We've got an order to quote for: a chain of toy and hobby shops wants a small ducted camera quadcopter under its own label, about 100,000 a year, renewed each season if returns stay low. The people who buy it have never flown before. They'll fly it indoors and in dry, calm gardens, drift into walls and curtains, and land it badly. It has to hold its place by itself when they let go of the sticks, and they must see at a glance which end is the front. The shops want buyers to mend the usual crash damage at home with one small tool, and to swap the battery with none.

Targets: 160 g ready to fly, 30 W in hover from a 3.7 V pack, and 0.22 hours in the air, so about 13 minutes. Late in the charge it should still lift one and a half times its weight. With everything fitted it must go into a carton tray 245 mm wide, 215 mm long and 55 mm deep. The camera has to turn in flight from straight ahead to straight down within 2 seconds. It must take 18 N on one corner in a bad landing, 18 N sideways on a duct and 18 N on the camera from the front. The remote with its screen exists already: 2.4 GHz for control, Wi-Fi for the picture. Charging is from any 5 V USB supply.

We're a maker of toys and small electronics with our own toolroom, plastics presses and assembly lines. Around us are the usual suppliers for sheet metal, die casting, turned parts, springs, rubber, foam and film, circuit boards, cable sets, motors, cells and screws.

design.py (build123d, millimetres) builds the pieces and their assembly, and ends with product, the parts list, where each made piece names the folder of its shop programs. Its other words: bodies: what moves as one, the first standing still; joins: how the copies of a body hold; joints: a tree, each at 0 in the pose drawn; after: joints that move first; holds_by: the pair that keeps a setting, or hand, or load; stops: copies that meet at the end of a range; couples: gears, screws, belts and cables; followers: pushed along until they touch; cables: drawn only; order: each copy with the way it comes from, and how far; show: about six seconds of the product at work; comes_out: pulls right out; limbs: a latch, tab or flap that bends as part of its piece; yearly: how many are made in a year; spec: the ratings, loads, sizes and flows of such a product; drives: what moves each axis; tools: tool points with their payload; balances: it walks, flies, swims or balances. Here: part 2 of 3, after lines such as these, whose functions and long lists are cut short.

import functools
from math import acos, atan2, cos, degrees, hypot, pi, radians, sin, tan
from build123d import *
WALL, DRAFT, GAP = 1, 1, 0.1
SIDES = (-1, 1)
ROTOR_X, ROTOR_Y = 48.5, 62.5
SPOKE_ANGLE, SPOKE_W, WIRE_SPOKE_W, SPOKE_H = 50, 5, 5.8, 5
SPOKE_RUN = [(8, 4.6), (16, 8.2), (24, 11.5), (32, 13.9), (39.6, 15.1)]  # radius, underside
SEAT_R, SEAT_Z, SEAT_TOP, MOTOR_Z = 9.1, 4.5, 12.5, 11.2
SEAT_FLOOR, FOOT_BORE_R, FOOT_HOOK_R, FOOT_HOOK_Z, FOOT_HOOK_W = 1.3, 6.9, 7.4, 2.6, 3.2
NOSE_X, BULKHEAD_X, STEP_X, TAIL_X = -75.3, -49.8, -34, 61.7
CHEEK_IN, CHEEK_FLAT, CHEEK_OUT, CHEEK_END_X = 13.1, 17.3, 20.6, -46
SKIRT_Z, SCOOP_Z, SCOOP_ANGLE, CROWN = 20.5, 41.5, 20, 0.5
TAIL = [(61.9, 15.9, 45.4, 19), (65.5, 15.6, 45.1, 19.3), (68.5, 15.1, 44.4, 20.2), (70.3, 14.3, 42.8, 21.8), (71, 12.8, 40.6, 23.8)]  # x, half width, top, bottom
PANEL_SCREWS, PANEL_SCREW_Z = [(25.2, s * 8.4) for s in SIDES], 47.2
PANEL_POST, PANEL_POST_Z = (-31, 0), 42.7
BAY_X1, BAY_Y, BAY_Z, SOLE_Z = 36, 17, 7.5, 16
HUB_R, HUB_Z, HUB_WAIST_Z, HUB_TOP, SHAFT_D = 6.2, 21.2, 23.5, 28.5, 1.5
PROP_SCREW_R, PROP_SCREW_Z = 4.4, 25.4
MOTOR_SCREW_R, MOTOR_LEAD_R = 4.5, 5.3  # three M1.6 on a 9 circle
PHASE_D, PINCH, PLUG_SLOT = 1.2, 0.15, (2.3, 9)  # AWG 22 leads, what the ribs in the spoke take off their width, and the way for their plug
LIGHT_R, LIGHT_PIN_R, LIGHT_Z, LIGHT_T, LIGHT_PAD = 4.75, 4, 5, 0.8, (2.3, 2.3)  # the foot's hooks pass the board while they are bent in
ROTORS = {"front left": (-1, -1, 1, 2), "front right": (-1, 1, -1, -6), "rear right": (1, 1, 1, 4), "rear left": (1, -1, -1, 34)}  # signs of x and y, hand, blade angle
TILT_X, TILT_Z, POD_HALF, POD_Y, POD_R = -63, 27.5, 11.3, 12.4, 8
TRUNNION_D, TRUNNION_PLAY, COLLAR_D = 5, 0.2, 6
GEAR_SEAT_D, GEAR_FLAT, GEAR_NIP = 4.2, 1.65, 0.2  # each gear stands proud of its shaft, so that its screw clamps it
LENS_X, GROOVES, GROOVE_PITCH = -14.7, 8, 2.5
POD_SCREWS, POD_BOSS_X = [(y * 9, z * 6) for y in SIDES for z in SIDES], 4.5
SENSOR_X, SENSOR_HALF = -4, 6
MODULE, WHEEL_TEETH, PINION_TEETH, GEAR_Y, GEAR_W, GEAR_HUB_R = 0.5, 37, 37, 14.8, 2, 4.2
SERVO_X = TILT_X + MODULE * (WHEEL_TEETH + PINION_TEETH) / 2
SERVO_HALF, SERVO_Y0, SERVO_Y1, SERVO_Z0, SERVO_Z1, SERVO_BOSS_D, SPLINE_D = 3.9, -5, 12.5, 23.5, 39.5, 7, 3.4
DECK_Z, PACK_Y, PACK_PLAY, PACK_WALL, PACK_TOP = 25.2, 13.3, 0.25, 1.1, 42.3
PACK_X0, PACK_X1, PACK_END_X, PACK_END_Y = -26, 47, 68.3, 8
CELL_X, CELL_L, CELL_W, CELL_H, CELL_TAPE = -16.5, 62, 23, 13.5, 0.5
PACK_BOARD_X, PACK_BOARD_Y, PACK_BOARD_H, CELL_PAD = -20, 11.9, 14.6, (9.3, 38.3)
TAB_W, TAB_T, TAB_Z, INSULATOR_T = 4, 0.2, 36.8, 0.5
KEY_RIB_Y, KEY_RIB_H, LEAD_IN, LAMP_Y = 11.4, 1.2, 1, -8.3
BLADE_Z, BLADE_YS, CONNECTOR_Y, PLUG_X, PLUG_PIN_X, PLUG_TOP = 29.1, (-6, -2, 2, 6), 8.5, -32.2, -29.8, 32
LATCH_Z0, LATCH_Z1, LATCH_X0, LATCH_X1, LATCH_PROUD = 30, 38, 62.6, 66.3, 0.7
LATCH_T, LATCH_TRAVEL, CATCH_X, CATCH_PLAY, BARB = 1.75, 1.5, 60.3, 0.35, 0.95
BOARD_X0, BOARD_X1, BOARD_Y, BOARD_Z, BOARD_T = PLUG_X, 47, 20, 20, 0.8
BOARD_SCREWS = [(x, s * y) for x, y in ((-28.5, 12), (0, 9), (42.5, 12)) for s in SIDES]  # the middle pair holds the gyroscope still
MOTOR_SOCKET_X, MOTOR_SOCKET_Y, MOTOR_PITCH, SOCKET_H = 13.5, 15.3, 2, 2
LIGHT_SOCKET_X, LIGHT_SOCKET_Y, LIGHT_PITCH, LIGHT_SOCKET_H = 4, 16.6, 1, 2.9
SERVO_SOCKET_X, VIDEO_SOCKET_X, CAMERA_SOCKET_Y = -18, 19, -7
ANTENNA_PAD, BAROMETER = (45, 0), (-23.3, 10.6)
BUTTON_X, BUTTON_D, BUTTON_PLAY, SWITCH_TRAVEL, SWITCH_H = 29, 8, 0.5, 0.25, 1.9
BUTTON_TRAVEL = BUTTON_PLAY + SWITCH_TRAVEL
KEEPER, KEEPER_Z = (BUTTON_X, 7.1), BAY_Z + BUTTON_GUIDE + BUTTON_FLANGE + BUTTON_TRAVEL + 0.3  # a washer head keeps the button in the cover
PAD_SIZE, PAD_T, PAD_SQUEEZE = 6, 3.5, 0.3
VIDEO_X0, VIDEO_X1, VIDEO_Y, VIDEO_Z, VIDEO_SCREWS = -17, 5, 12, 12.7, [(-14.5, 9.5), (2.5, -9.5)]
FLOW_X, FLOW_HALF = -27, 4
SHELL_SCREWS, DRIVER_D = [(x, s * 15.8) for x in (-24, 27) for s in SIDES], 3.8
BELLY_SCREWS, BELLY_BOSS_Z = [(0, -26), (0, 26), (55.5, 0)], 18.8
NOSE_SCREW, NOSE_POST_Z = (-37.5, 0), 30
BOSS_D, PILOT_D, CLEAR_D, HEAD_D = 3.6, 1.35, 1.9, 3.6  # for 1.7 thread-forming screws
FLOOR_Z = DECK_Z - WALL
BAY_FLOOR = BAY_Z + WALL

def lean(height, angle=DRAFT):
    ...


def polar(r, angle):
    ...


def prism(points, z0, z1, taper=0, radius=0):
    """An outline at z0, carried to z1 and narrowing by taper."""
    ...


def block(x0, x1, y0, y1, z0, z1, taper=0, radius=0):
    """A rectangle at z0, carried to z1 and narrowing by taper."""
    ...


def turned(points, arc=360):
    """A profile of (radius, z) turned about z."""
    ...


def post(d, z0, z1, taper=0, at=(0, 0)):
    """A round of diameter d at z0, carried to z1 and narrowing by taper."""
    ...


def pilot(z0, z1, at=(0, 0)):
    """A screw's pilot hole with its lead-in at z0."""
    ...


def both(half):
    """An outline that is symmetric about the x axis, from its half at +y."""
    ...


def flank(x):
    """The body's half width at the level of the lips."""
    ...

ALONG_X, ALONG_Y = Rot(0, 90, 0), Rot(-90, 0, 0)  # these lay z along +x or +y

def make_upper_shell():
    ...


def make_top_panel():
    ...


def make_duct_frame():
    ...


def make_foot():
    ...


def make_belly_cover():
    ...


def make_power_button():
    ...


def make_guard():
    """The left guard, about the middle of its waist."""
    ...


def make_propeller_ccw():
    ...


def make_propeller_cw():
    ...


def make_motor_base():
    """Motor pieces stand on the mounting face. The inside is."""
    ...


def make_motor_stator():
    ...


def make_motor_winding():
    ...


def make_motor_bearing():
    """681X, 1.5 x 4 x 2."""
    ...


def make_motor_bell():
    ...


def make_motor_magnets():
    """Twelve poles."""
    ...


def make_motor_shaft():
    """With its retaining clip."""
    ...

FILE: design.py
# ---------------------------------------------------------------- camera pod

def pod_body(way, inset=0.0):
    """Half of the barrel, about the tilt axis: way -1 is the front, 1 the back."""
    with BuildPart() as part:
        half, y = POD_HALF - inset, POD_Y - inset
        with BuildSketch(Plane.XZ) as side:
            Polygon(*both([(0, half), (way * half, half - lean(half))])[::-way], align=None)
            fillet(side.vertices().group_by(Axis.X)[-1 if way > 0 else 0], POD_R - inset)
        extrude(amount=y + 1, both=True)
        add(prism(both([(-way, y + lean(1)), (way * 15, y - lean(15))]), -15, 15), mode=Mode.INTERSECT)
        if not inset:
            fillet([e for e in part.edges() if abs(e.center().Y) > 8 and abs(e.center().X) > 0.5], 1)
    return part.part


def trunnion(side, end):
    """A journal with its thrust collar: side -1 is the hollow one, 1 the one that steps down to the gear's seat."""
    r, collar, inner = TRUNNION_D / 2, CHEEK_IN - 0.15, POD_Y - WALL - 0.15
    points = [(0, inner), (COLLAR_D / 2, inner), (COLLAR_D / 2, collar), (r, collar)]
    if side > 0:
        points, r = [*points, (r, GEAR_Y), (GEAR_SEAT_D / 2, GEAR_Y)], GEAR_SEAT_D / 2
    points += [(r, end - 0.3), (r - 0.3, end), (0, end)]
    return ALONG_Y * turned([(radius, side * y) for radius, y in points])


def hollow_trunnion(way):
    """Each half of the pod has half of it."""
    with BuildPart() as part:
        add(trunnion(-1, GEAR_Y))
        split(bisect_by=Plane.YZ, keep=Keep.TOP if way > 0 else Keep.BOTTOM)
    return part.part


def gear_pilot():
    return ALONG_Y * pilot(GEAR_Y + GEAR_W - GEAR_NIP, GEAR_Y + GEAR_W - 4.7)


def pod_post(d, x0, x1, taper, at):
    return Pos(0, *at) * ALONG_X * post(d, x0, x1, taper)


def lens_boss(inset=0.0):
    return ALONG_X * Rot(0, 0, 90) * turned([(0, -5), (9.4 - inset, -5), (8.8 - inset, LENS_X + 1 + 1.5 * inset), (7.9 - inset, LENS_X + 2 * inset), (0, LENS_X + 2 * inset)])


@functools.cache
def make_pod_front():
    with BuildPart() as inner:
        add([pod_post(BOSS_D - 0.2, POD_BOSS_X, -13, -0.8, at) for at in POD_SCREWS])
        add([ALONG_X * block(-z - 1.1, -z + 1.1, y, y * 1.5, -0.6, -13, -0.8) for y, z in POD_SCREWS])
        for y, s in [(y, s) for y in (-4, 4) for s in SIDES]:  # stepped ribs that seat the camera's board
            add(ALONG_X * block(s * (SENSOR_HALF - 1), s * 11, y - 0.45, y + 0.45, SENSOR_X, -14, -0.6))
            add(ALONG_X * block(s * (SENSOR_HALF + GAP), s * 11, y - 0.45, y + 0.45, SENSOR_X + 1.5, SENSOR_X))
    with BuildPart() as room:
        add([pod_body(-1, WALL + 0.2), lens_boss(WALL + 0.1)])
        add(inner.part, mode=Mode.SUBTRACT)
    with BuildPart() as pod:
        add([pod_body(-1), lens_boss(), hollow_trunnion(-1)])
        with BuildSketch(Plane.YZ.offset(LENS_X)):  # hood tabs over and under the lens
            Circle(7.8)
            Circle(6.5, mode=Mode.SUBTRACT)
            Rectangle(7, 20, mode=Mode.INTERSECT)
        extrude(amount=-1)
        add(room.part, mode=Mode.SUBTRACT)
        add(ALONG_X * turned([(0, -10), (4.9, -10), (4.9, LENS_X + 1.2), (6, LENS_X + 1.2), (6.3, LENS_X), (0, LENS_X)]), mode=Mode.SUBTRACT)
        add([pod_post(BOSS_D - 0.2, POD_BOSS_X, -1, -0.8, at) for at in POD_SCREWS])
        add([Pos(0, *at) * ALONG_X * pilot(POD_BOSS_X, POD_BOSS_X - 6) for at in POD_SCREWS], mode=Mode.SUBTRACT)
        add(ALONG_Y * post(COLLAR_D + GAP, 5, 20), mode=Mode.SUBTRACT)  # takes the other half's collar
        add(ALONG_Y * post(TRUNNION_D - 2 * WALL, -20, -5), mode=Mode.SUBTRACT)  # cable bore
    return pod.part


def groove(y):
    """One of the cooling grooves round the back of the barrel."""
    with BuildPart() as part:
        add(Pos(0, y) * ALONG_X * block(-15, 15, -0.45, 0.45, 3, 14, -0.6))
        add(ALONG_Y * block(-POD_HALF - 5, POD_HALF - 0.5, -POD_HALF + 0.5, POD_HALF - 0.5, -15, 15, 0, POD_R - 0.5), mode=Mode.SUBTRACT)
    return part.part


@functools.cache
def make_pod_back():
    with BuildPart() as room:
        add(pod_body(1, WALL + 0.3))
        add([pod_post(HEAD_D + 1.8, POD_BOSS_X, 13, -0.6, at) for at in POD_SCREWS], mode=Mode.SUBTRACT)
    with BuildPart() as pod:
        add([pod_body(1), hollow_trunnion(1)])
        add(room.part, mode=Mode.SUBTRACT)
        add(trunnion(1, GEAR_Y + GEAR_W - GEAR_NIP))
        add([block(GEAR_FLAT, 5, GEAR_Y, 20, -5, 5), gear_pilot()], mode=Mode.SUBTRACT)  # flat and screw hole for the gear
        add([groove((k - (GROOVES - 1) / 2) * GROOVE_PITCH) for k in range(GROOVES)], mode=Mode.SUBTRACT)
        add([pod_post(HEAD_D - 0.3, POD_BOSS_X + WALL, 13, -0.6, at) for at in POD_SCREWS], mode=Mode.SUBTRACT)
        add([pod_post(CLEAR_D, POD_BOSS_X, 13, 0, at) for at in POD_SCREWS], mode=Mode.SUBTRACT)
        add([pod_post(1.6, SENSOR_X + 1.2, POD_HALF - 1, -0.6, (0, s * 4.5)) for s in SIDES])  # stops behind the camera's board
        ends = SENSOR_X + 2.5 + PAD_T * (1 - PAD_SQUEEZE), POD_HALF - 1  # two ribs squeeze the pad that holds the camera on its seat
        add([ALONG_X * block(s * 1.1, s * 2.4, -1.5, 3.5, *ends, -0.6) for s in SIDES])
        add(ALONG_Y * post(TRUNNION_D - 2 * WALL, -20, -5), mode=Mode.SUBTRACT)  # cable bore
    return pod.part


def make_camera_module():
    """Sensor board, holder and M7 lens barrel."""
    with BuildPart() as camera:
        add(block(SENSOR_X, SENSOR_X + 1, -SENSOR_HALF, SENSOR_HALF, -SENSOR_HALF, SENSOR_HALF))
        add(block(SENSOR_X - 4.5, SENSOR_X, -4.3, 4.3, -4.3, 4.3))
        add(block(SENSOR_X + 1, SENSOR_X + 2.5, -2, 4, -2, 2))
        add(ALONG_X * turned([(0, SENSOR_X - 4), (3.5, SENSOR_X - 4), (3.5, -11.5), (4.8, -11.5), (4.8, LENS_X + 0.2), (4, LENS_X + 0.2),
                              (4, LENS_X + 0.47), (4.3, LENS_X + 0.58), (4.3, LENS_X + 1), (0, LENS_X + 1)]))
    return camera.part


def make_camera_lens():
    with BuildPart() as lens:
        with BuildSketch():
            with BuildLine():
                Polyline((LENS_X - 0.2, 0), (LENS_X + 1, 0), (LENS_X + 1, 4.3), (LENS_X + 0.6, 4.3))
                TangentArc((LENS_X - 0.2, 0), (LENS_X + 0.6, 4.3), tangent=(0, 1))
            make_face()
        revolve(axis=Axis.X)
    return lens.part


def spur(teeth, backlash=0.06):
    """Involute teeth at 20 degrees."""
    pitch = MODULE * teeth / 2
    base, root, tip = pitch * cos(radians(20)), pitch - 1.25 * MODULE, pitch + MODULE
    involute = lambda r: degrees(tan(acos(min(base / r, 1))) - acos(min(base / r, 1)))
    half = lambda r: degrees((pi * MODULE / 2 - backlash) / 2 / pitch) + involute(pitch) - involute(r)
    with BuildSketch() as outline:
        with BuildLine():
            for k in range(teeth):
                middle, step = k * 360 / teeth, 360 / teeth
                rise, fall = ([polar(r, middle + side * half(r)) for r in (root, pitch, tip)] for side in SIDES)
                ThreePointArc(*rise)
                Line(rise[-1], fall[-1])
                ThreePointArc(*fall)
                Line(fall[0], polar(root, middle + step - half(root)))
        make_face()
    return outline.sketch


def gear(teeth, mark, bore, flat):
    """A webbed gear with a D bore, standing on z = 0. The holes in both webs face each other when the camera looks ahead.."""
    with BuildPart() as part:
        extrude(spur(teeth), amount=GEAR_W, dir=(0, 0, 1))
        rim, hub = MODULE * teeth / 2 - 2, GEAR_HUB_R
        add([turned([(hub, z0), (rim, z0), (rim - 0.2, z1), (hub + 0.2, z1)]) for z0, z1 in ((0, 0.4), (GEAR_W, GEAR_W - 0.4))], mode=Mode.SUBTRACT)
        with BuildSketch():
            Circle(bore / 2)
            with Locations((flat + 5, 0)):
                Rectangle(10, 10, mode=Mode.SUBTRACT)
            with Locations(polar((rim + hub) / 2, mark)):
                Circle(0.7)
        extrude(amount=GEAR_W, mode=Mode.SUBTRACT)
    return part.part


def make_tilt_gear():
    return gear(WHEEL_TEETH, 0, GEAR_SEAT_D + 0.08, GEAR_FLAT + 0.04)


def make_servo_pinion():
    return gear(PINION_TEETH, 180, SPLINE_D + 0.08, SPLINE_D / 2 - 0.43)


def make_servo_case():
    """About its output axis.."""
    with BuildPart() as case:
        add(block(-SERVO_HALF, SERVO_HALF, SERVO_Y0, SERVO_Y1, SERVO_Z0 - TILT_Z, SERVO_Z1 - TILT_Z))
        fillet(case.edges().filter_by(Axis.Y), 0.6)
        add(ALONG_Y * post(SERVO_BOSS_D, SERVO_Y1, SERVO_Y1 + 1.2))
        add(ALONG_Y * post(SPLINE_D + 0.7, SERVO_Y1 - 3, SERVO_Y1 + 1.2), mode=Mode.SUBTRACT)
    return case.part


def make_servo_output():
    end = GEAR_Y + GEAR_W - GEAR_NIP
    with BuildPart() as output:
        add(ALONG_Y * turned([(0, SERVO_Y1 - 2.95), (SPLINE_D / 2 + 0.3, SERVO_Y1 - 2.95), (SPLINE_D / 2 + 0.3, GEAR_Y), (SPLINE_D / 2, GEAR_Y), (SPLINE_D / 2, end),
                              (0.7, end), (0.7, end - 5), (0, end - 5)]))
        add(block(SPLINE_D / 2 - 0.47, 5, GEAR_Y, end, -3, 3), mode=Mode.SUBTRACT)
    return output.part


# ---------------------------------------------------------------- battery pack

CASE_TOP = PACK_TOP - PACK_WALL
CASE_FLOOR = DECK_Z + PACK_WALL
CASE_IN = PACK_Y - PACK_WALL


@functools.cache
def make_battery_case():
    """The tray with both latches. Only their buttons show."""
    with BuildPart() as case:
        add(block(PACK_X0, PACK_X1, -PACK_Y, PACK_Y, CASE_TOP, DECK_Z, 0.55))
        fillet([e for e in case.edges() if e.center().X < PACK_X0 + 1 and abs(e.center().Y) > PACK_Y - 1], 1.2)
        split(bisect_by=Plane((PACK_X0 + LEAD_IN, 0, DECK_Z), z_dir=(1, 0, 1)))
        add(block(PACK_X1 - 0.6, PACK_END_X, -PACK_END_Y, PACK_END_Y, CASE_TOP, DECK_Z, 0.55))
        add(block(PACK_X0 + PACK_WALL + 0.2, PACK_X1 - PACK_WALL, -CASE_IN, CASE_IN, CASE_TOP, CASE_FLOOR, 0.55, 0.4), mode=Mode.SUBTRACT)
        add(block(PACK_X1, PACK_END_X - PACK_WALL, PACK_WALL - PACK_END_Y, PACK_END_Y - PACK_WALL, CASE_TOP, CASE_FLOOR, 0.55, 0.4), mode=Mode.SUBTRACT)
        add(block(PACK_X1 + 1, PACK_END_X - 2.5, 2 - PACK_END_Y, PACK_END_Y - 2, DECK_Z, CASE_FLOOR, 0, 2), mode=Mode.SUBTRACT)
        out, face, barb = PACK_Y - 0.1, flank(LATCH_X1) + LATCH_PROUD, CATCH_X - CATCH_PLAY
        arm = [(PACK_X1 - 0.9, out - LATCH_T), (LATCH_X1, out - LATCH_T), (LATCH_X1, face), (LATCH_X0, face + 0.2), (LATCH_X0, out), (barb, out),
               (barb, PACK_Y + BARB), (barb - 0.7, PACK_Y + BARB), (barb - 3.2, out), (PACK_X1 - 0.9, out)]
        add([prism([(x, side * y) for x, y in arm], LATCH_Z1, LATCH_Z0, 0.55) for side in SIDES])
        for side in SIDES:  # stops behind the buttons, and slots for the board
            add(block(LATCH_X0 + 0.4, LATCH_X0 + 1.8, side * (PACK_END_Y - 0.6), side * (out - LATCH_T - LATCH_TRAVEL), CASE_TOP, DECK_Z, 0.55))
            add([block(x, x + 1.2, side * (CASE_IN - 1.1), side * (CASE_IN + 0.3), CASE_FLOOR, CASE_TOP - 5.5, 0.55) for x in (PACK_BOARD_X - 1.2 - GAP, PACK_BOARD_X + BOARD_T + GAP)])
        add(block(PACK_X0 - 2, PACK_X0 + 2, -CONNECTOR_Y - GAP, CONNECTOR_Y + GAP, BLADE_Z - 2.5, CASE_TOP, -0.6), mode=Mode.SUBTRACT)
    return case.part


def make_battery_lid():
    with BuildPart() as lid:
        add(block(PACK_X0, PACK_X1, -PACK_Y, PACK_Y, CASE_TOP, PACK_TOP))
        fillet(lid.edges().filter_by(Axis.Z).group_by(Axis.X)[0], 1.2)
        split(bisect_by=Plane((PACK_X0 + LEAD_IN, 0, PACK_TOP), z_dir=(0.7, 0, -1)))
        add(block(PACK_X1 - 1, PACK_X1 + 5, -PACK_END_Y, PACK_END_Y, CASE_TOP, PACK_TOP))
        add(block(PACK_X0, PACK_X0 + PACK_WALL + 0.2, -CONNECTOR_Y - GAP, CONNECTOR_Y + GAP, CASE_TOP, BLADE_Z + 2.6, 0.6))
        for side in SIDES:  # locating lips
            add(block(PACK_X1 + 0.5, PACK_X1 + 4.5, side * (PACK_END_Y - 2.2), side * (PACK_END_Y - 1.1), CASE_TOP, CASE_TOP - 1.5, 1))
            add(block(PACK_X0 + 2, PACK_BOARD_X - 1, side * (CASE_IN - 1.2), side * (CASE_IN - GAP), CASE_TOP, CASE_TOP - 1.5, 1))
        add(block(PACK_BOARD_X - 3.3, PACK_BOARD_X + 0.5, -4.5, 4.5, CASE_TOP, PACK_TOP, 0, 0.8), mode=Mode.SUBTRACT)  # micro USB B
        add(post(2, CASE_TOP, PACK_TOP, 0, (PACK_BOARD_X - 1, LAMP_Y)), mode=Mode.SUBTRACT)  # the charge lamp shows beside the plug
        add([block(PACK_X0 + 4, PACK_X0 + 16, side * KEY_RIB_Y - 0.5, side * KEY_RIB_Y + 0.5, PACK_TOP, PACK_TOP + KEY_RIB_H, DRAFT) for side in SIDES])  # upside down, these butt on the deck
    return lid.part


def tail_body(inset=0.0):
    with BuildPart() as part:
        for k, (x, half, top, bottom) in enumerate(TAIL):
            x = x - inset * (k / (len(TAIL) - 1)) ** 2 - (0.5 if inset and not k else 0)
            less = inset * (1 - 0.2 * (k / (len(TAIL) - 1)) ** 2)
            y, z1, z0, corner = half - less, top - less, bottom + less, 2 - 0.55 * inset
            with BuildSketch(Plane.YZ.offset(x)) as section:
                with BuildLine():
                    ThreePointArc((corner - y + 0.2, z1 - CROWN), (0, z1), (y - corner - 0.2, z1 - CROWN))
                    right = [(y - corner - 0.2, z1 - CROWN), (y - 0.2, z1 - CROWN - 1.1 * corner), (y + 0.1, z0 + corner), (y - corner, z0)]
                    Polyline(*right, *[(-u, v) for u, v in reversed(right)])
                make_face()
                fillet(section.vertices(), 1.8 - inset)
        loft()
    return part.part


def latch_notch():
    with BuildPart() as part:
        with BuildSketch(Plane.XZ) as outline:
            Polygon((58, LATCH_Z0 - 0.4), (LATCH_X1 + 0.3, LATCH_Z0 - 0.25), (LATCH_X1 + 0.3, LATCH_Z1 + 0.25), (58, LATCH_Z1 + 0.4), align=None)
            fillet(outline.vertices().group_by(Axis.X)[-1], 0.6)
        extrude(amount=40, both=True)
    return part.part


@functools.cache
def make_tail_cap():
    with BuildPart() as room:  # ribs that locate the case and bear on it
        add(tail_body(WALL + 0.25))
        for side in SIDES:
            y = side * (PACK_END_Y + GAP + 0.55)
            add(Pos(0, y, 0) * ALONG_X * block(-LATCH_Z1 - 1, -DECK_Z - 2, -0.5, 0.5, PACK_END_X - 3, 72, -0.6), mode=Mode.SUBTRACT)
            add(Pos(0, side * 4, 0) * ALONG_X * block(-LATCH_Z1 - 1, -DECK_Z - 2, -0.6, 0.6, PACK_END_X - 0.08, 72, -0.6), mode=Mode.SUBTRACT)
    with BuildPart() as cap:
        add(tail_body())
        add([room.part, latch_notch()], mode=Mode.SUBTRACT)
    return cap.part


def make_cell():
    """Its tabs are soldered to the board while that lies flat on the bench, and loop when it is folded up.."""
    face, rise, top = PACK_BOARD_X + BOARD_T, CELL_X - 0.8, CELL_PAD[1] + 2.2
    with BuildPart() as cell:
        add(block(CELL_X, CELL_X + CELL_L, -CELL_W / 2, CELL_W / 2, CASE_FLOOR + CELL_TAPE, CASE_FLOOR + CELL_TAPE + CELL_H))
        fillet(cell.edges().filter_by(Axis.X), 1.5)
        for side in SIDES:
            with BuildSketch(Plane.XZ.offset(side * CELL_PAD[0])):
                with BuildLine():
                    for t in (0, TAB_T):
                        FilletPolyline((CELL_X + 1, TAB_Z + t), (rise + t, TAB_Z + t), (rise + t, top + t), (face + TAB_T - t, top + t), (face + TAB_T - t, TAB_Z - 0.2), radius=0.6)
                    Line((CELL_X + 1, TAB_Z), (CELL_X + 1, TAB_Z + TAB_T))
                    Line((face, TAB_Z - 0.2), (face + TAB_T, TAB_Z - 0.2))
                make_face()
            extrude(amount=TAB_W / 2, both=True)
    return cell.part


def insulator_outline():
    shoulder, neck = TAB_Z - 0.3 - CASE_FLOOR - CELL_TAPE, CELL_PAD[0] - TAB_W / 2 - 0.5
    half = [(CELL_W / 2 - 0.7, 0), (CELL_W / 2 - 0.7, shoulder), (neck, shoulder), (neck, CELL_H)]
    return [*half, *[(-x, y) for x, y in reversed(half)]]


def make_cell_insulator():
    """Fish paper between the pouch and the board's parts.."""
    with BuildPart() as insulator:
        add(prism(insulator_outline(), 0, INSULATOR_T, 0, 0.5))
    return insulator.part


def make_cell_tape():
    with BuildPart() as tape:
        add(block(-20, 20, -9, 9, 0, CELL_TAPE, 0, 1))
    return tape.part


def make_battery_board():
    """Fuse, charger and protection."""
    with BuildPart() as board:
        add(block(-PACK_BOARD_Y, PACK_BOARD_Y, 0, PACK_BOARD_H, 0, BOARD_T, 0, 0.6))
    return board.part


def make_battery_socket():
    with BuildPart() as socket:
        add(block(PACK_X0, PACK_BOARD_X, -CONNECTOR_Y, CONNECTOR_Y, BLADE_Z - 2.5, BLADE_Z + 2.5))
        add([block(PACK_X0, PACK_BOARD_X - 0.8, y - 0.3, y + 0.3, BLADE_Z - 1.7, BLADE_Z + 1.7) for y in BLADE_YS], mode=Mode.SUBTRACT)
    return socket.part


def make_battery_plug():
    """Right-angled."""
    with BuildPart() as plug:
        add(block(PLUG_X, PACK_X0 - 1.5, -CONNECTOR_Y, CONNECTOR_Y, BOARD_Z + BOARD_T, PLUG_TOP))
        chamfer(plug.edges().group_by(Axis.Z)[-1], 0.6)
        add([block(PACK_X0 - 1.5, PACK_BOARD_X - 1.3, y - 0.3, y + 0.3, BLADE_Z - 1.5, BLADE_Z + 1.5) for y in BLADE_YS])
        chamfer(plug.edges().filter_by(Axis.Y).group_by(Axis.X)[-1], 0.6)
    return plug.part


# ---------------------------------------------------------------- electronics

def make_main_board():
    with BuildPart() as board:
        with BuildSketch():
            with Locations(((BOARD_X0 + BOARD_X1) / 2, 0)):
                RectangleRounded(BOARD_X1 - BOARD_X0, 2 * BOARD_Y, 4)
            with Locations(*BOARD_SCREWS):
                Circle(1, mode=Mode.SUBTRACT)
            with Locations(*[(x, y + (3 if y > 0 else -3)) for x, y in SHELL_SCREWS]):  # ways for a driver to the shell's screws
                SlotCenterToCenter(6, DRIVER_D, 90, mode=Mode.SUBTRACT)
        extrude(amount=BOARD_T)
    return board.part


def make_light_board():
    with BuildPart() as board:
        with BuildSketch():
            Circle(LIGHT_R)
        extrude(amount=LIGHT_T)
    return board.part

def socket_body(half):
    """A flat wire-to-board socket that hangs under z = 0, its keyed mouth toward -y."""
    with BuildPart() as socket:
        add(block(-half - 1.5, half + 1.5, -3.7, 3.3, 0, -SOCKET_H))
        add(block(-half, half, -3.7, 1.5, -0.3, 0.3 - SOCKET_H), mode=Mode.SUBTRACT)
        add(block(half - 1.5, half - 0.5, -3.7, 1.5, -1, -SOCKET_H), mode=Mode.SUBTRACT)
    return socket.part


def plug_body(half):
    with BuildPart() as plug:
        add(block(-half - 0.015, half + 0.015, -3.7, 1.5, -0.285, 0.285 - SOCKET_H))
        add(block(half - 1.45, half - 0.55, -3.7, 1, -1, -SOCKET_H))
        add(block(-half - 0.7, half + 0.7, -5.5, -3.7, -0.1, -SOCKET_H))
    return plug.part


def make_motor_socket():
    return socket_body(MOTOR_PITCH + 1.6)


def make_motor_plug():
    return plug_body(MOTOR_PITCH + 1.6)


def make_light_socket():
    """It hangs under z = 0, its keyed mouth toward -y."""
    with BuildPart() as socket:
        add(block(-2, 2, -2.6, 1.7, 0, -LIGHT_SOCKET_H))
        add(block(-1.5, 1.5, -2.6, 0.9, -0.5, 0.4 - LIGHT_SOCKET_H), mode=Mode.SUBTRACT)
        add(block(0.9, 1.5, -2.6, 0.9, -0.5, -1), mode=Mode.ADD)
    return socket.part


def make_light_plug():
    with BuildPart() as plug:
        add(block(-1.515, 1.515, -2.6, 0.9, -0.485, 0.385 - LIGHT_SOCKET_H))
        add(block(0.85, 2, -2.6, 0.9, 0, -1.05), mode=Mode.SUBTRACT)
        add(block(-1.5, 1.5, -4.1, -2.6, -0.1, -LIGHT_SOCKET_H))
    return plug.part


def make_lead_socket():
    return socket_body(3.4)


def make_lead_plug():
    return plug_body(3.4)


def make_switch_body():
    with BuildPart() as body:
        add(block(-2.1, 2.1, -1.4, 1.4, 0, -1.4))
        add(post(1.7, -0.6, -1.4), mode=Mode.SUBTRACT)
    return body.part


def make_switch_plunger():
    with BuildPart() as plunger:
        add(post(1.6, -0.6 - SWITCH_TRAVEL, -SWITCH_H))
    return plunger.part


def make_video_module():
    with BuildPart() as video:
        add(block(VIDEO_X0, VIDEO_X1, -VIDEO_Y, VIDEO_Y, 0, BOARD_T, 0, 1))
        add(block(VIDEO_X0 + 5, VIDEO_X1 - 5, -6.5, 6.5, BOARD_T, BOARD_T + 1.8))  # shield can
        add([block(VIDEO_X0, VIDEO_X0 + 3.5, y - 3, y + 3, BOARD_T, BOARD_T + 1.6) for y in (CAMERA_SOCKET_Y, 0)])  # camera sockets
        add(block(VIDEO_X0, VIDEO_X0 + 2.5, CAMERA_SOCKET_Y - 2.4, CAMERA_SOCKET_Y + 2.4, BOARD_T + 0.3, BOARD_T + 1.3), mode=Mode.SUBTRACT)
        add(block(VIDEO_X0, VIDEO_X0 + 2.5, CAMERA_SOCKET_Y + 1, CAMERA_SOCKET_Y + 1.8, BOARD_T + 1, BOARD_T + 1.6), mode=Mode.SUBTRACT)
        add(block(VIDEO_X1 - 3.5, VIDEO_X1, -3, 3, BOARD_T, BOARD_T + 1.6))
        add([post(CLEAR_D, 0, BOARD_T, 0, at) for at in VIDEO_SCREWS], mode=Mode.SUBTRACT)
    return video.part


def make_camera_plug():
    """Keyed; about the mouth of its socket."""
    with BuildPart() as plug:
        add(block(0, 2.5, -2.415, 2.415, 0.285, 1.315))
        add(block(0, 2.2, 1.05, 1.75, 1, 1.6))
        add(block(-2, 0, -2.8, 2.8, 0.1, 1.6))
    return plug.part


def make_flow_camera():
    with BuildPart() as camera:
        add(block(-FLOW_HALF, FLOW_HALF, -FLOW_HALF, FLOW_HALF, 0, 5))
        add(post(4.8, 0, -0.8, 10))
    return camera.part


def make_barometer_pad():
    """At its free thickness. The same blank lies behind the front camera."""
    with BuildPart() as pad:
        add(block(-PAD_SIZE / 2, PAD_SIZE / 2, -PAD_SIZE / 2, PAD_SIZE / 2, 0, PAD_T, 0, 0.5))
    return pad.part


# ---------------------------------------------------------------- screws

def screw(d, length, head_d, head_h, socket=False, point=0.0):
    """Its head bears on z = 0 and its shank points down."""
    tip = [(0, -length), (0.15, -length), (d / 2, point - length)] if point else [(0, -length), (d / 2 - 0.2, -length), (d / 2, 0.2 - length)]
    with BuildPart() as part:
        add(turned([*tip, (d / 2, 0), (head_d / 2, 0), (head_d / 2, head_h), (0, head_h)]))
        fillet(part.edges().group_by(Axis.Z)[-1], 0.15 if socket else 0.45 * head_h)
        with BuildSketch(Plane.XY.offset(head_h)):
            if socket:
                RegularPolygon(0.75, 6, major_radius=False)
            else:
                Rectangle(head_d / 2, 0.4)
                Rectangle(0.4, head_d / 2)
        extrude(amount=-0.55 * head_h, mode=Mode.SUBTRACT)
    return part.part


def tapping_screw(length):
    return screw(1.7, length, 3.2, 1.41, point=1.36)


# ---------------------------------------------------------------- where things stand

UPSIDE_DOWN = Rot(180, 0, 0)
POD = Pos(TILT_X, 0, TILT_Z)
SERVO = Pos(SERVO_X, 0, TILT_Z)
PACK_BOARD = Plane((PACK_BOARD_X, 0, CASE_FLOOR + GAP), (0, 1, 0), (1, 0, 0)).location
SEATS = [Pos(x * ROTOR_X, y * ROTOR_Y) * Rot(0, 0, degrees(atan2(-y * sin(radians(SPOKE_ANGLE)), -x * cos(radians(SPOKE_ANGLE))))) for x, y, _, _ in ROTORS.values()]
STATORS = [seat * Pos(0, 0, MOTOR_Z) for seat in SEATS]
HUBS = [Pos(x * ROTOR_X, y * ROTOR_Y) * Rot(0, 0, angle) for x, y, _, angle in ROTORS.values()]
BELLS = [hub * Pos(0, 0, MOTOR_Z) for hub in HUBS]
HANDS = [hand for _, _, hand, _ in ROTORS.values()]
LIGHTS = [seat * Pos(0, 0, LIGHT_Z + LIGHT_T) * UPSIDE_DOWN for seat in SEATS]
MOTOR_SOCKETS = [Pos(x * MOTOR_SOCKET_X, y * MOTOR_SOCKET_Y, BOARD_Z) * Rot(0, 0, 90 + 90 * y) for x, y, _, _ in ROTORS.values()]
LIGHT_SOCKETS = [Pos(x * LIGHT_SOCKET_X, y * LIGHT_SOCKET_Y, BOARD_Z) * Rot(0, 0, 90 + 90 * y) for x, y, _, _ in ROTORS.values()]
LEAD_SOCKETS = [Pos(x, 0, BOARD_Z) * Rot(0, 0, -90) for x in (SERVO_SOCKET_X, VIDEO_SOCKET_X)]


def waypoint(place, at, way):
    return ["frame", list((place * Pos(*at)).position), list((place * Pos(*way)).position - place.position)]


def along_spoke(seat, across, over):
    """In the channel under the wire spoke."""
    return [waypoint(seat, (r, across, z + over), (1, 0, slope)) for (r, z), slope in zip(SPOKE_RUN[1:], (0.47, 0.37, 0.23, 0.08))]


def phase_wire(seat, socket, k):
    """From the winding down through the seat, along the spoke, and under the web to the motor's plug."""
    across = k * PHASE_D
    start = [waypoint(seat, (MOTOR_LEAD_R, across, z), (0, 0, -1)) for z in (MOTOR_Z + 2.2, MOTOR_Z)]
    return [*start, waypoint(seat, (MOTOR_LEAD_R + 4.2, across, SEAT_Z + 2.5), (1, 0, 0.1)), *along_spoke(seat, across, 1.8), waypoint(socket, (-k * MOTOR_PITCH, -5.5, -1), (0, 1, 0))]


def light_wire(seat, socket, side):
    """From the light board round the motor's leads, above them along the spoke, and over the motor's plug to its own."""
    x, y = LIGHT_PAD
    start = [waypoint(seat, (x, side * y, LIGHT_Z + LIGHT_T), (0, 0, 1)), waypoint(seat, (x + 2, side * y, LIGHT_Z + LIGHT_T + 2), (1, 0, 0)),
             waypoint(seat, (SEAT_R, side * 0.6, SEAT_Z + 3.8), (1, -0.3 * side, 0.4))]
    inward = 1 if (socket * Pos(1, 0)).position.X * socket.position.X < socket.position.X ** 2 else -1
    over = waypoint(socket, (-inward * 7, side * inward * -0.4 - 9.5, 0.8), (inward, 0.25, 0))
    return [*start, *along_spoke(seat, side * 0.35, 3.2), over, waypoint(socket, (-side * LIGHT_PITCH / 2, -4.1, -1.5), (0, 1, 0))]


if __name__ == "__main__":
    guard, foot, light = make_guard(), make_foot(), make_light_board()
    base, stator, winding, bearing = make_motor_base(), make_motor_stator(), make_motor_winding(), make_motor_bearing()
    bell, magnets, shaft = make_motor_bell(), make_motor_magnets(), make_motor_shaft()
    motor_socket, motor_plug, light_socket, light_plug = make_motor_socket(), make_motor_plug(), make_light_socket(), make_light_plug()
    lead_socket, lead_plug = make_lead_socket(), make_lead_plug()
    motor_screw, propeller_screw, panel_screw = screw(1.6, 3, 3.2, 1.3), screw(1.6, 6, 3, 1.6, True), screw(1.7, 4.5, 3, 1.2, True, 0.8)
    short_screw, middle_screw, long_screw = tapping_screw(4.5), tapping_screw(6), tapping_screw(10)
    gear_screw, pad = screw(1.7, 4, 5.5, 1.1, point=0.6), make_barometer_pad()
    assembly = Compound(children=[
        Location() * make_duct_frame(),  # Duct frame-1
        Location() * make_upper_shell(),  # Upper shell-1
        Location() * make_top_panel(),  # Top panel-1
        Location() * make_belly_cover(),  # Belly cover-1
        *[Rot(0, 0, turn) * Pos(0, -ROTOR_Y) * guard for turn in (0, 180)],  # Guard
        *[seat * foot for seat in SEATS],  # Foot
        *[place * light for place in LIGHTS[:2]],  # Blue light board
        *[place * light for place in LIGHTS[2:]],  # Red light board
        *[place * base for place in STATORS],  # Motor base
        *[place * stator for place in STATORS],  # Motor stator
        *[place * winding for place in STATORS],  # Motor winding
        *[place * Pos(0, 0, z) * bearing for place in STATORS for z in (0, 5.6)],  # Motor bearing
        *[place * bell for place in BELLS],  # Motor bell
        *[place * magnets for place in BELLS],  # Motor magnets
        *[place * shaft for place in BELLS],  # Motor shaft
        *[place * Pos(*polar(MOTOR_SCREW_R, a), -SEAT_FLOOR) * UPSIDE_DOWN * motor_screw for place in STATORS for a in (60, 180, 300)],  # Motor screw
        *[hub * make_propeller_ccw() for hub in HUBS[0::2]],  # Propeller CCW
        *[hub * make_propeller_cw() for hub in HUBS[1::2]],  # Propeller CW
        *[hub * Pos(*polar(PROP_SCREW_R, hand * a), PROP_SCREW_Z) * propeller_screw for hub, hand in zip(HUBS, HANDS) for a in (45, 225)],  # Propeller screw
        POD * make_pod_front(),  # Pod front-1
        POD * make_pod_back(),  # Pod back-1
        POD * make_camera_module(),  # Camera module-1
        POD * make_camera_lens(),  # Camera lens-1
        POD * Pos(SENSOR_X + 2.5, 1) * ALONG_X * pad,  # Camera pad-1
        *[POD * Pos(POD_BOSS_X + WALL, *at) * ALONG_X * middle_screw for at in POD_SCREWS],  # Pod screw
        POD * Pos(0, GEAR_Y) * ALONG_Y * make_tilt_gear(),  # Tilt gear-1
        POD * Pos(0, GEAR_Y + GEAR_W) * ALONG_Y * gear_screw,  # Gear screw-1
        SERVO * make_servo_case(),  # Servo case-1
        SERVO * make_servo_output(),  # Servo output-1
        SERVO * Pos(0, GEAR_Y) * ALONG_Y * make_servo_pinion(),  # Servo pinion-1
        SERVO * Pos(0, GEAR_Y + GEAR_W) * ALONG_Y * gear_screw,  # Pinion screw-1
        Location() * make_battery_case(),  # Battery case-1
        Location() * make_battery_lid(),  # Battery lid-1
        Location() * make_tail_cap(),  # Tail cap-1
        Location() * make_cell(),  # Cell-1
        Pos(CELL_X + CELL_L / 2, 0, CASE_FLOOR) * make_cell_tape(),  # Cell tape-1
        Plane((CELL_X - INSULATOR_T, 0, CASE_FLOOR + CELL_TAPE), (0, 1, 0), (1, 0, 0)).location * make_cell_insulator(),  # Cell insulator-1
        PACK_BOARD * make_battery_board(),  # Battery board-1
        Location() * make_battery_socket(),  # Battery socket-1
        Location() * make_battery_plug(),  # Battery plug-1
        Pos(0, 0, BOARD_Z) * make_main_board(),  # Main board-1
        *[place * motor_socket for place in MOTOR_SOCKETS],  # Motor socket
        *[place * motor_plug for place in MOTOR_SOCKETS],  # Motor plug
        *[place * light_socket for place in LIGHT_SOCKETS],  # Light socket
        *[place * light_plug for place in LIGHT_SOCKETS],  # Light plug
        *[place * lead_socket for place in LEAD_SOCKETS],  # Lead socket
        *[place * lead_plug for place in LEAD_SOCKETS],  # Lead plug
        Pos(BUTTON_X, 0, BOARD_Z) * make_switch_body(),  # Switch body-1
        Pos(BUTTON_X, 0, BOARD_Z) * make_switch_plunger(),  # Switch plunger-1
        Pos(BUTTON_X, 0) * make_power_button(),  # Power button-1
        Pos(*KEEPER, KEEPER_Z) * gear_screw,  # Button screw-1
        Pos(*BAROMETER, FLOOR_Z - PAD_T) * pad,  # Barometer pad-1
        Pos(0, 0, VIDEO_Z) * make_video_module(),  # Video module-1
        Pos(VIDEO_X0, CAMERA_SOCKET_Y, VIDEO_Z + BOARD_T) * make_camera_plug(),  # Camera plug-1
        Pos(FLOW_X, 0, BAY_FLOOR) * make_flow_camera(),  # Flow camera-1
        *[Pos(*at, PANEL_SCREW_Z) * panel_screw for at in PANEL_SCREWS],  # Panel screw
        Pos(*PANEL_POST, PANEL_POST_Z - WALL) * UPSIDE_DOWN * short_screw,  # Panel post screw-1
        *[Pos(*at, FLOOR_Z) * UPSIDE_DOWN * long_screw for at in SHELL_SCREWS],  # Shell screw
        *[Pos(*at, BOARD_Z) * UPSIDE_DOWN * short_screw for at in BOARD_SCREWS],  # Board screw
        *[Pos(*at, VIDEO_Z + BOARD_T) * short_screw for at in VIDEO_SCREWS],  # Board screw
        *[Pos(*at, BELLY_BOSS_Z - WALL) * UPSIDE_DOWN * middle_screw for at in BELLY_SCREWS],  # Belly screw
        Pos(*NOSE_SCREW, NOSE_POST_Z - WALL) * UPSIDE_DOWN * middle_screw,  # Belly screw
    ])


# ---------------------------------------------------------------- the product

def copies(name, first, last):
    return [f"{name}-{k}" for k in range(first, last + 1)]


def moulded(folder, material, finish):
    return {"folder": folder, "material": material, "finish": finish}


def put(names, way, travel=30):
    return {"put": names if isinstance(names, list) else [names], "from": way, "travel": travel}


def thread_forming(name, length, finish, grams):
    return {"bought": f"thread-forming {name} 1.7 x {length}", "material": "steel", "finish": finish, "grams": grams,
            "threads": [{"male": True, "d": 1.7, "pitch": -0.6, "from": [0, 0, 0], "to": [0, 0, -length]}]}


def tapped(places, z0, z1):
    return [{"male": False, "d": 1.6, "pitch": 0.35, "from": [*at, z0], "to": [*at, z1]} for at in places]


GREY, BLACK = "#48535a plastic", "#1e1e1f plastic"
SMOKE, MILKY = "#4d423d plastic", "#6b767d plastic"  # both let light through
MOTOR = "brushless outrunner motor 1503, 9 slots 12 poles, 6500 rpm/V, 0.1 ohm, 3.7 V 6.5 A"
SERVO_NAME = "micro servo 2 g without ears, with gearbox and potentiometer, 5 V 0.25 A, 0.02 N m"
CAMERA = "camera module 480p with M7 lens, 3.3 V 0.2 W"
SWITCH = "tactile switch KMR241, 4.2 x 2.8, 4 N"
UP, DOWN, AHEAD, AFT = [0, 0, 1], [0, 0, -1], [-1, 0, 0], [1, 0, 0]
LEFT, RIGHT = [0, -1, 0], [0, 1, 0]
LATCHES, LATCH_SWING = {"left latch": -1, "right latch": 1}, 5
ARMS = list(enumerate(ROTORS, 1))
PROPELLERS = ["Propeller CCW-1", "Propeller CW-1", "Propeller CCW-2", "Propeller CW-2"]
BOARD_SOCKETS = [*copies("Motor socket", 1, 4), *copies("Light socket", 1, 4), *copies("Lead socket", 1, 2)]
LIGHT_BOARDS = [*copies("Blue light board", 1, 2), *copies("Red light board", 1, 2)]

product = {
    "name": "Ducted camera quadcopter",
    "yearly": 100000,
    "pieces": {
        "Duct frame": moulded("duct_frame", "ABS", GREY),
        "Upper shell": moulded("upper_shell", "ABS", GREY),
        "Top panel": moulded("top_panel", "ABS", BLACK),
        "Belly cover": moulded("belly_cover", "ABS", GREY),
        "Guard": moulded("guard", "PP", BLACK),
        "Foot": moulded("foot", "PC", MILKY),
        "Propeller CCW": moulded("propeller_ccw", "PP", SMOKE),
        "Propeller CW": moulded("propeller_cw", "PP", SMOKE),
        "Pod front": moulded("pod_front", "ABS", BLACK),
        "Pod back": moulded("pod_back", "ABS", BLACK),
        "Tilt gear": moulded("tilt_gear", "acetal (POM)", "white plastic"),
        "Servo pinion": moulded("servo_pinion", "PA6", "white plastic"),
        "Battery case": moulded("battery_case", "ABS", GREY),
        "Battery lid": moulded("battery_lid", "ABS", GREY),
        "Tail cap": moulded("tail_cap", "ABS", GREY),
        "Power button": moulded("power_button", "ABS", BLACK),
        "Main board": {"folder": "main_board", "material": "FR4", "finish": "blue plastic"},
        "Battery board": {"folder": "battery_board", "material": "FR4", "finish": "green plastic"},
        "Blue light board": {"folder": "blue_light_board", "material": "FR4", "finish": "white plastic"},
        "Red light board": {"folder": "red_light_board", "material": "FR4", "finish": "white plastic"},
        "Barometer pad": {"folder": "barometer_pad", "material": "foam", "finish": "black foam"},
        "Camera pad": {"folder": "barometer_pad", "material": "foam", "finish": "black foam"},
        "Cell insulator": {"folder": "cell_insulator", "material": "card", "finish": "card"},
        "Cell tape": {"bought": "double-sided foam tape 18 x 40 x 0.5", "material": "foam", "finish": "black foam", "grams": 0.1},
        "Motor base": {"bought": MOTOR, "material": "aluminium", "finish": "black paint", "grams": 0.7, "threads": tapped([polar(MOTOR_SCREW_R, a) for a in (60, 180, 300)], 0, 1.8)},
        "Motor stator": {"bought": MOTOR, "material": "steel", "finish": "steel", "grams": 1.5},
        "Motor winding": {"bought": MOTOR, "material": "copper", "finish": "copper", "grams": 1.1},
        "Motor bearing": {"bought": MOTOR, "material": "steel", "finish": "steel", "grams": 0.13},
        "Motor bell": {"bought": MOTOR, "material": "steel", "finish": "chrome", "grams": 2.1, "threads": tapped([polar(PROP_SCREW_R, a) for a in (45, 135, 225, 315)], 10, 8.2)},
        "Motor magnets": {"bought": MOTOR, "material": "steel", "finish": "nickel", "grams": 1},
        "Motor shaft": {"bought": MOTOR, "material": "steel", "finish": "steel", "grams": 0.25},
        "Servo case": {"bought": SERVO_NAME, "material": "ABS", "finish": "black plastic", "grams": 2},
        "Servo output": {"bought": SERVO_NAME, "material": "acetal (POM)", "finish": "white plastic", "grams": 0.1},
        "Camera module": {"bought": CAMERA, "material": "PC", "finish": "black plastic", "grams": 1.2},
        "Camera lens": {"bought": CAMERA, "material": "acrylic", "finish": "#8d9aa0 plastic", "grams": 0.1},  # clear and coated
        "Flow camera": {"bought": "downward camera and optical flow module, 3.3 V 0.1 W", "material": "PC", "finish": "black plastic", "grams": 0.6},
        "Video module": {"bought": "Wi-Fi video module 2.4 GHz for two cameras, 5 V 1 W", "material": "FR4", "finish": "green plastic", "grams": 2.2},
        "Cell": {"bought": "lithium polymer pouch cell 3.7 V 1800 mAh 20C, 62 x 23 x 13.5", "finish": "aluminium", "grams": 34},
        "Battery socket": {"bought": "blade battery socket, 4 ways at 4 pitch, 15 A a way", "material": "PA6", "finish": "black plastic", "grams": 0.9},
        "Battery plug": {"bought": "blade battery plug, right-angled for a board, 4 ways at 4 pitch, 15 A a way", "material": "PA6", "finish": "black plastic", "grams": 1.5},
        "Motor socket": {"bought": "Pico-Lock 2.0 socket, 3 ways, 5.5 A", "material": "PA6", "finish": "black plastic", "grams": 0.16},
        "Motor plug": {"bought": "Pico-Lock 2.0 plug, 3 ways, 5.5 A on AWG 22", "material": "PA6", "finish": "white plastic", "grams": 0.11},
        "Light socket": {"bought": "JST SH socket SM02B-SRSS-TB, 2 ways, 1 A", "material": "PA6", "finish": "white plastic", "grams": 0.06},
        "Light plug": {"bought": "JST SH plug SHR-02V-S, 2 ways, for AWG 28 to 32", "material": "PA6", "finish": "white plastic", "grams": 0.04},
        "Camera plug": {"bought": "micro plug, 0.8 pitch, 5 ways, on the camera's lead", "material": "PA6", "finish": "white plastic", "grams": 0.03},
        "Lead socket": {"bought": "Pico-Lock 1.5 socket, 4 ways, 3 A", "material": "PA6", "finish": "black plastic", "grams": 0.15},
        "Lead plug": {"bought": "Pico-Lock 1.5 plug, 4 ways, 3 A", "material": "PA6", "finish": "white plastic", "grams": 0.1},
        "Switch body": {"bought": SWITCH, "finish": "steel", "grams": 0.04},
        "Switch plunger": {"bought": SWITCH, "finish": "black plastic", "grams": 0.01},
        "Motor screw": {"bought": "ISO7045 M1.6x3"},  # with a nylon locking patch on the thread
        "Propeller screw": {"bought": "ISO4762 M1.6x6"},  # with a nylon locking patch on the thread
        "Panel screw": thread_forming("socket head screw", 4.5, "blackened steel", 0.1),
        "Pinion screw": thread_forming("washer head screw", 4, "zinc steel", 0.2),
        "Gear screw": thread_forming("washer head screw", 4, "zinc steel", 0.2),
        "Button screw": thread_forming("washer head screw", 4, "zinc steel", 0.2),
        "Panel post screw": {"bought": "TAPPING 1.7x4.5"},
        "Board screw": {"bought": "TAPPING 1.7x4.5"},
        "Pod screw": {"bought": "TAPPING 1.7x6"},
        "Belly screw": {"bought": "TAPPING 1.7x6"},
        "Shell screw": {"bought": "TAPPING 1.7x10"},
    },
    "bodies": {
        "frame": ["Duct frame-1"],
        **{f"{name} rotor": [f"Motor bell-{k}", f"Motor magnets-{k}", f"Motor shaft-{k}", PROPELLERS[k - 1], *copies("Propeller screw", 2 * k - 1, 2 * k)] for k, name in ARMS},
        "pod": ["Pod front-1", "Pod back-1", "Camera module-1", "Camera lens-1", "Camera pad-1", *copies("Pod screw", 1, 4), "Tilt gear-1", "Gear screw-1"],
        "pinion": ["Servo output-1", "Servo pinion-1", "Pinion screw-1"],
        "button": ["Power button-1"],
        "plunger": ["Switch plunger-1"],
        "pack": ["Battery case-1", "Battery lid-1", "Tail cap-1", "Cell-1", "Cell tape-1", "Cell insulator-1", "Battery board-1", "Battery socket-1"],
    },
    "joins": [
        *[[f"Guard-{k}", "Duct frame-1", "snap"] for k in (1, 2)],
        *[[f"Foot-{k}", "Duct frame-1", "snap"] for k, _ in ARMS],
        ["Battery lid-1", "Battery case-1", "weld"],  # ultrasonic; the ridge that melts is not drawn
        ["Tail cap-1", "Battery case-1", "weld"],
        ["Cell tape-1", "Battery case-1", "glue"],
        ["Cell-1", "Cell tape-1", "glue"],
        ["Cell insulator-1", "Cell-1", "glue"],
        *[[name, "Battery board-1", "solder"] for name in ("Battery socket-1", "Cell-1")],
        *[[name, "Main board-1", "solder"] for name in (*BOARD_SOCKETS, "Switch body-1", "Battery plug-1")],
        *[[f"{kind} plug-{k}", f"{kind} socket-{k}", "press"] for kind in ("Motor", "Light") for k, _ in ARMS],  # the Pico-Lock plugs also latch at both sides
        ["Camera plug-1", "Video module-1", "press"],
        *[[f"Lead plug-{k}", f"Lead socket-{k}", "press"] for k in (1, 2)],
        ["Barometer pad-1", "Duct frame-1", "glue"],
        ["Camera pad-1", "Camera module-1", "glue"],
        ["Flow camera-1", "Belly cover-1", "glue"],
    ],
    "joints": [
        *[{"name": name, "type": "hinge", "on": "frame", "moves": f"{name} rotor", "at": [x * ROTOR_X, y * ROTOR_Y, HUB_Z], "axis": [0, 0, hand]} for name, (x, y, hand, _) in ROTORS.items()],
        {"name": "tilt", "type": "hinge", "on": "frame", "moves": "pod", "at": [TILT_X, 0, TILT_Z], "axis": LEFT, "range": [0, 90]},
        {"name": "servo", "type": "hinge", "on": "frame", "moves": "pinion", "at": [SERVO_X, GEAR_Y, TILT_Z], "axis": LEFT},
        {"name": "power", "type": "slide", "on": "frame", "moves": "button", "at": [BUTTON_X, 0, BAY_Z], "axis": UP, "range": [0, BUTTON_TRAVEL]},
        {"name": "switch", "type": "slide", "on": "frame", "moves": "plunger", "at": [BUTTON_X, 0, BOARD_Z - SWITCH_H], "axis": UP, "range": [0, SWITCH_TRAVEL]},
        {"name": "battery", "type": "slide", "on": "frame", "moves": "pack", "at": [TAIL_X, 0, DECK_Z], "axis": AFT, "range": [0, TAIL_X - PACK_X0 + 5], "comes_out": True,
         "after": {name: LATCH_SWING for name in LATCHES}, "holds_by": ["Battery case-1", "Upper shell-1"]},
    ],
    "limbs": [{"name": name, "of": "Battery case-1", "box": [[PACK_X1 + GAP, min(side * 11, side * 17), LATCH_Z0 - 1], [LATCH_X1 + 1, max(side * 11, side * 17), LATCH_Z1 + 1]],
               "at": [PACK_X1, side * (PACK_Y - 0.7), LATCH_Z0], "axis": [0, 0, -side], "range": [0, LATCH_SWING]} for name, side in LATCHES.items()],
    "stops": [{"joint": "power", "at": 0, "between": ["Power button-1", "Belly cover-1"]},
              {"joint": "switch", "at": SWITCH_TRAVEL, "between": ["Switch plunger-1", "Switch body-1"]},
              {"joint": "battery", "at": 0, "between": ["Battery case-1", "Duct frame-1"]}],
    "followers": [{"joint": "switch", "between": ["Switch plunger-1", "Power button-1"], "toward": -1}],
    "couples": [{"follows": "servo", "drive": "tilt", "ratio": -WHEEL_TEETH / PINION_TEETH, "between": ["Servo pinion-1", "Tilt gear-1"]}],
    "drives": [
        # 1.47 mN m an ampere. Hover takes 4.9 mN m and 3.6 A at 10700 rpm; 8.5 mN m, 6.1 A and 14100 rpm lift 1.75 times the weight.
        # With 0.125 ohm in winding, leads and bridge that takes 2.93 V, which a cell at 3.5 V still gives behind the 0.022 ohm of cell, fuse, protector and blades.
        *[{"joint": name, "by": [f"Motor stator-{k}", f"Motor magnets-{k}"], "rated": 0.006, "peak": 0.0085, "speed": 84600, "brake": False} for k, name in ARMS],
        {"joint": "tilt", "by": ["Servo case-1", "Servo output-1"], "rated": 0.008, "peak": 0.015, "speed": 60, "brake": False},
    ],
    "tools": [{"on": "Pod front-1", "at": [TILT_X + LENS_X, 0, TILT_Z], "payload_kg": 0}],
    "balances": True,
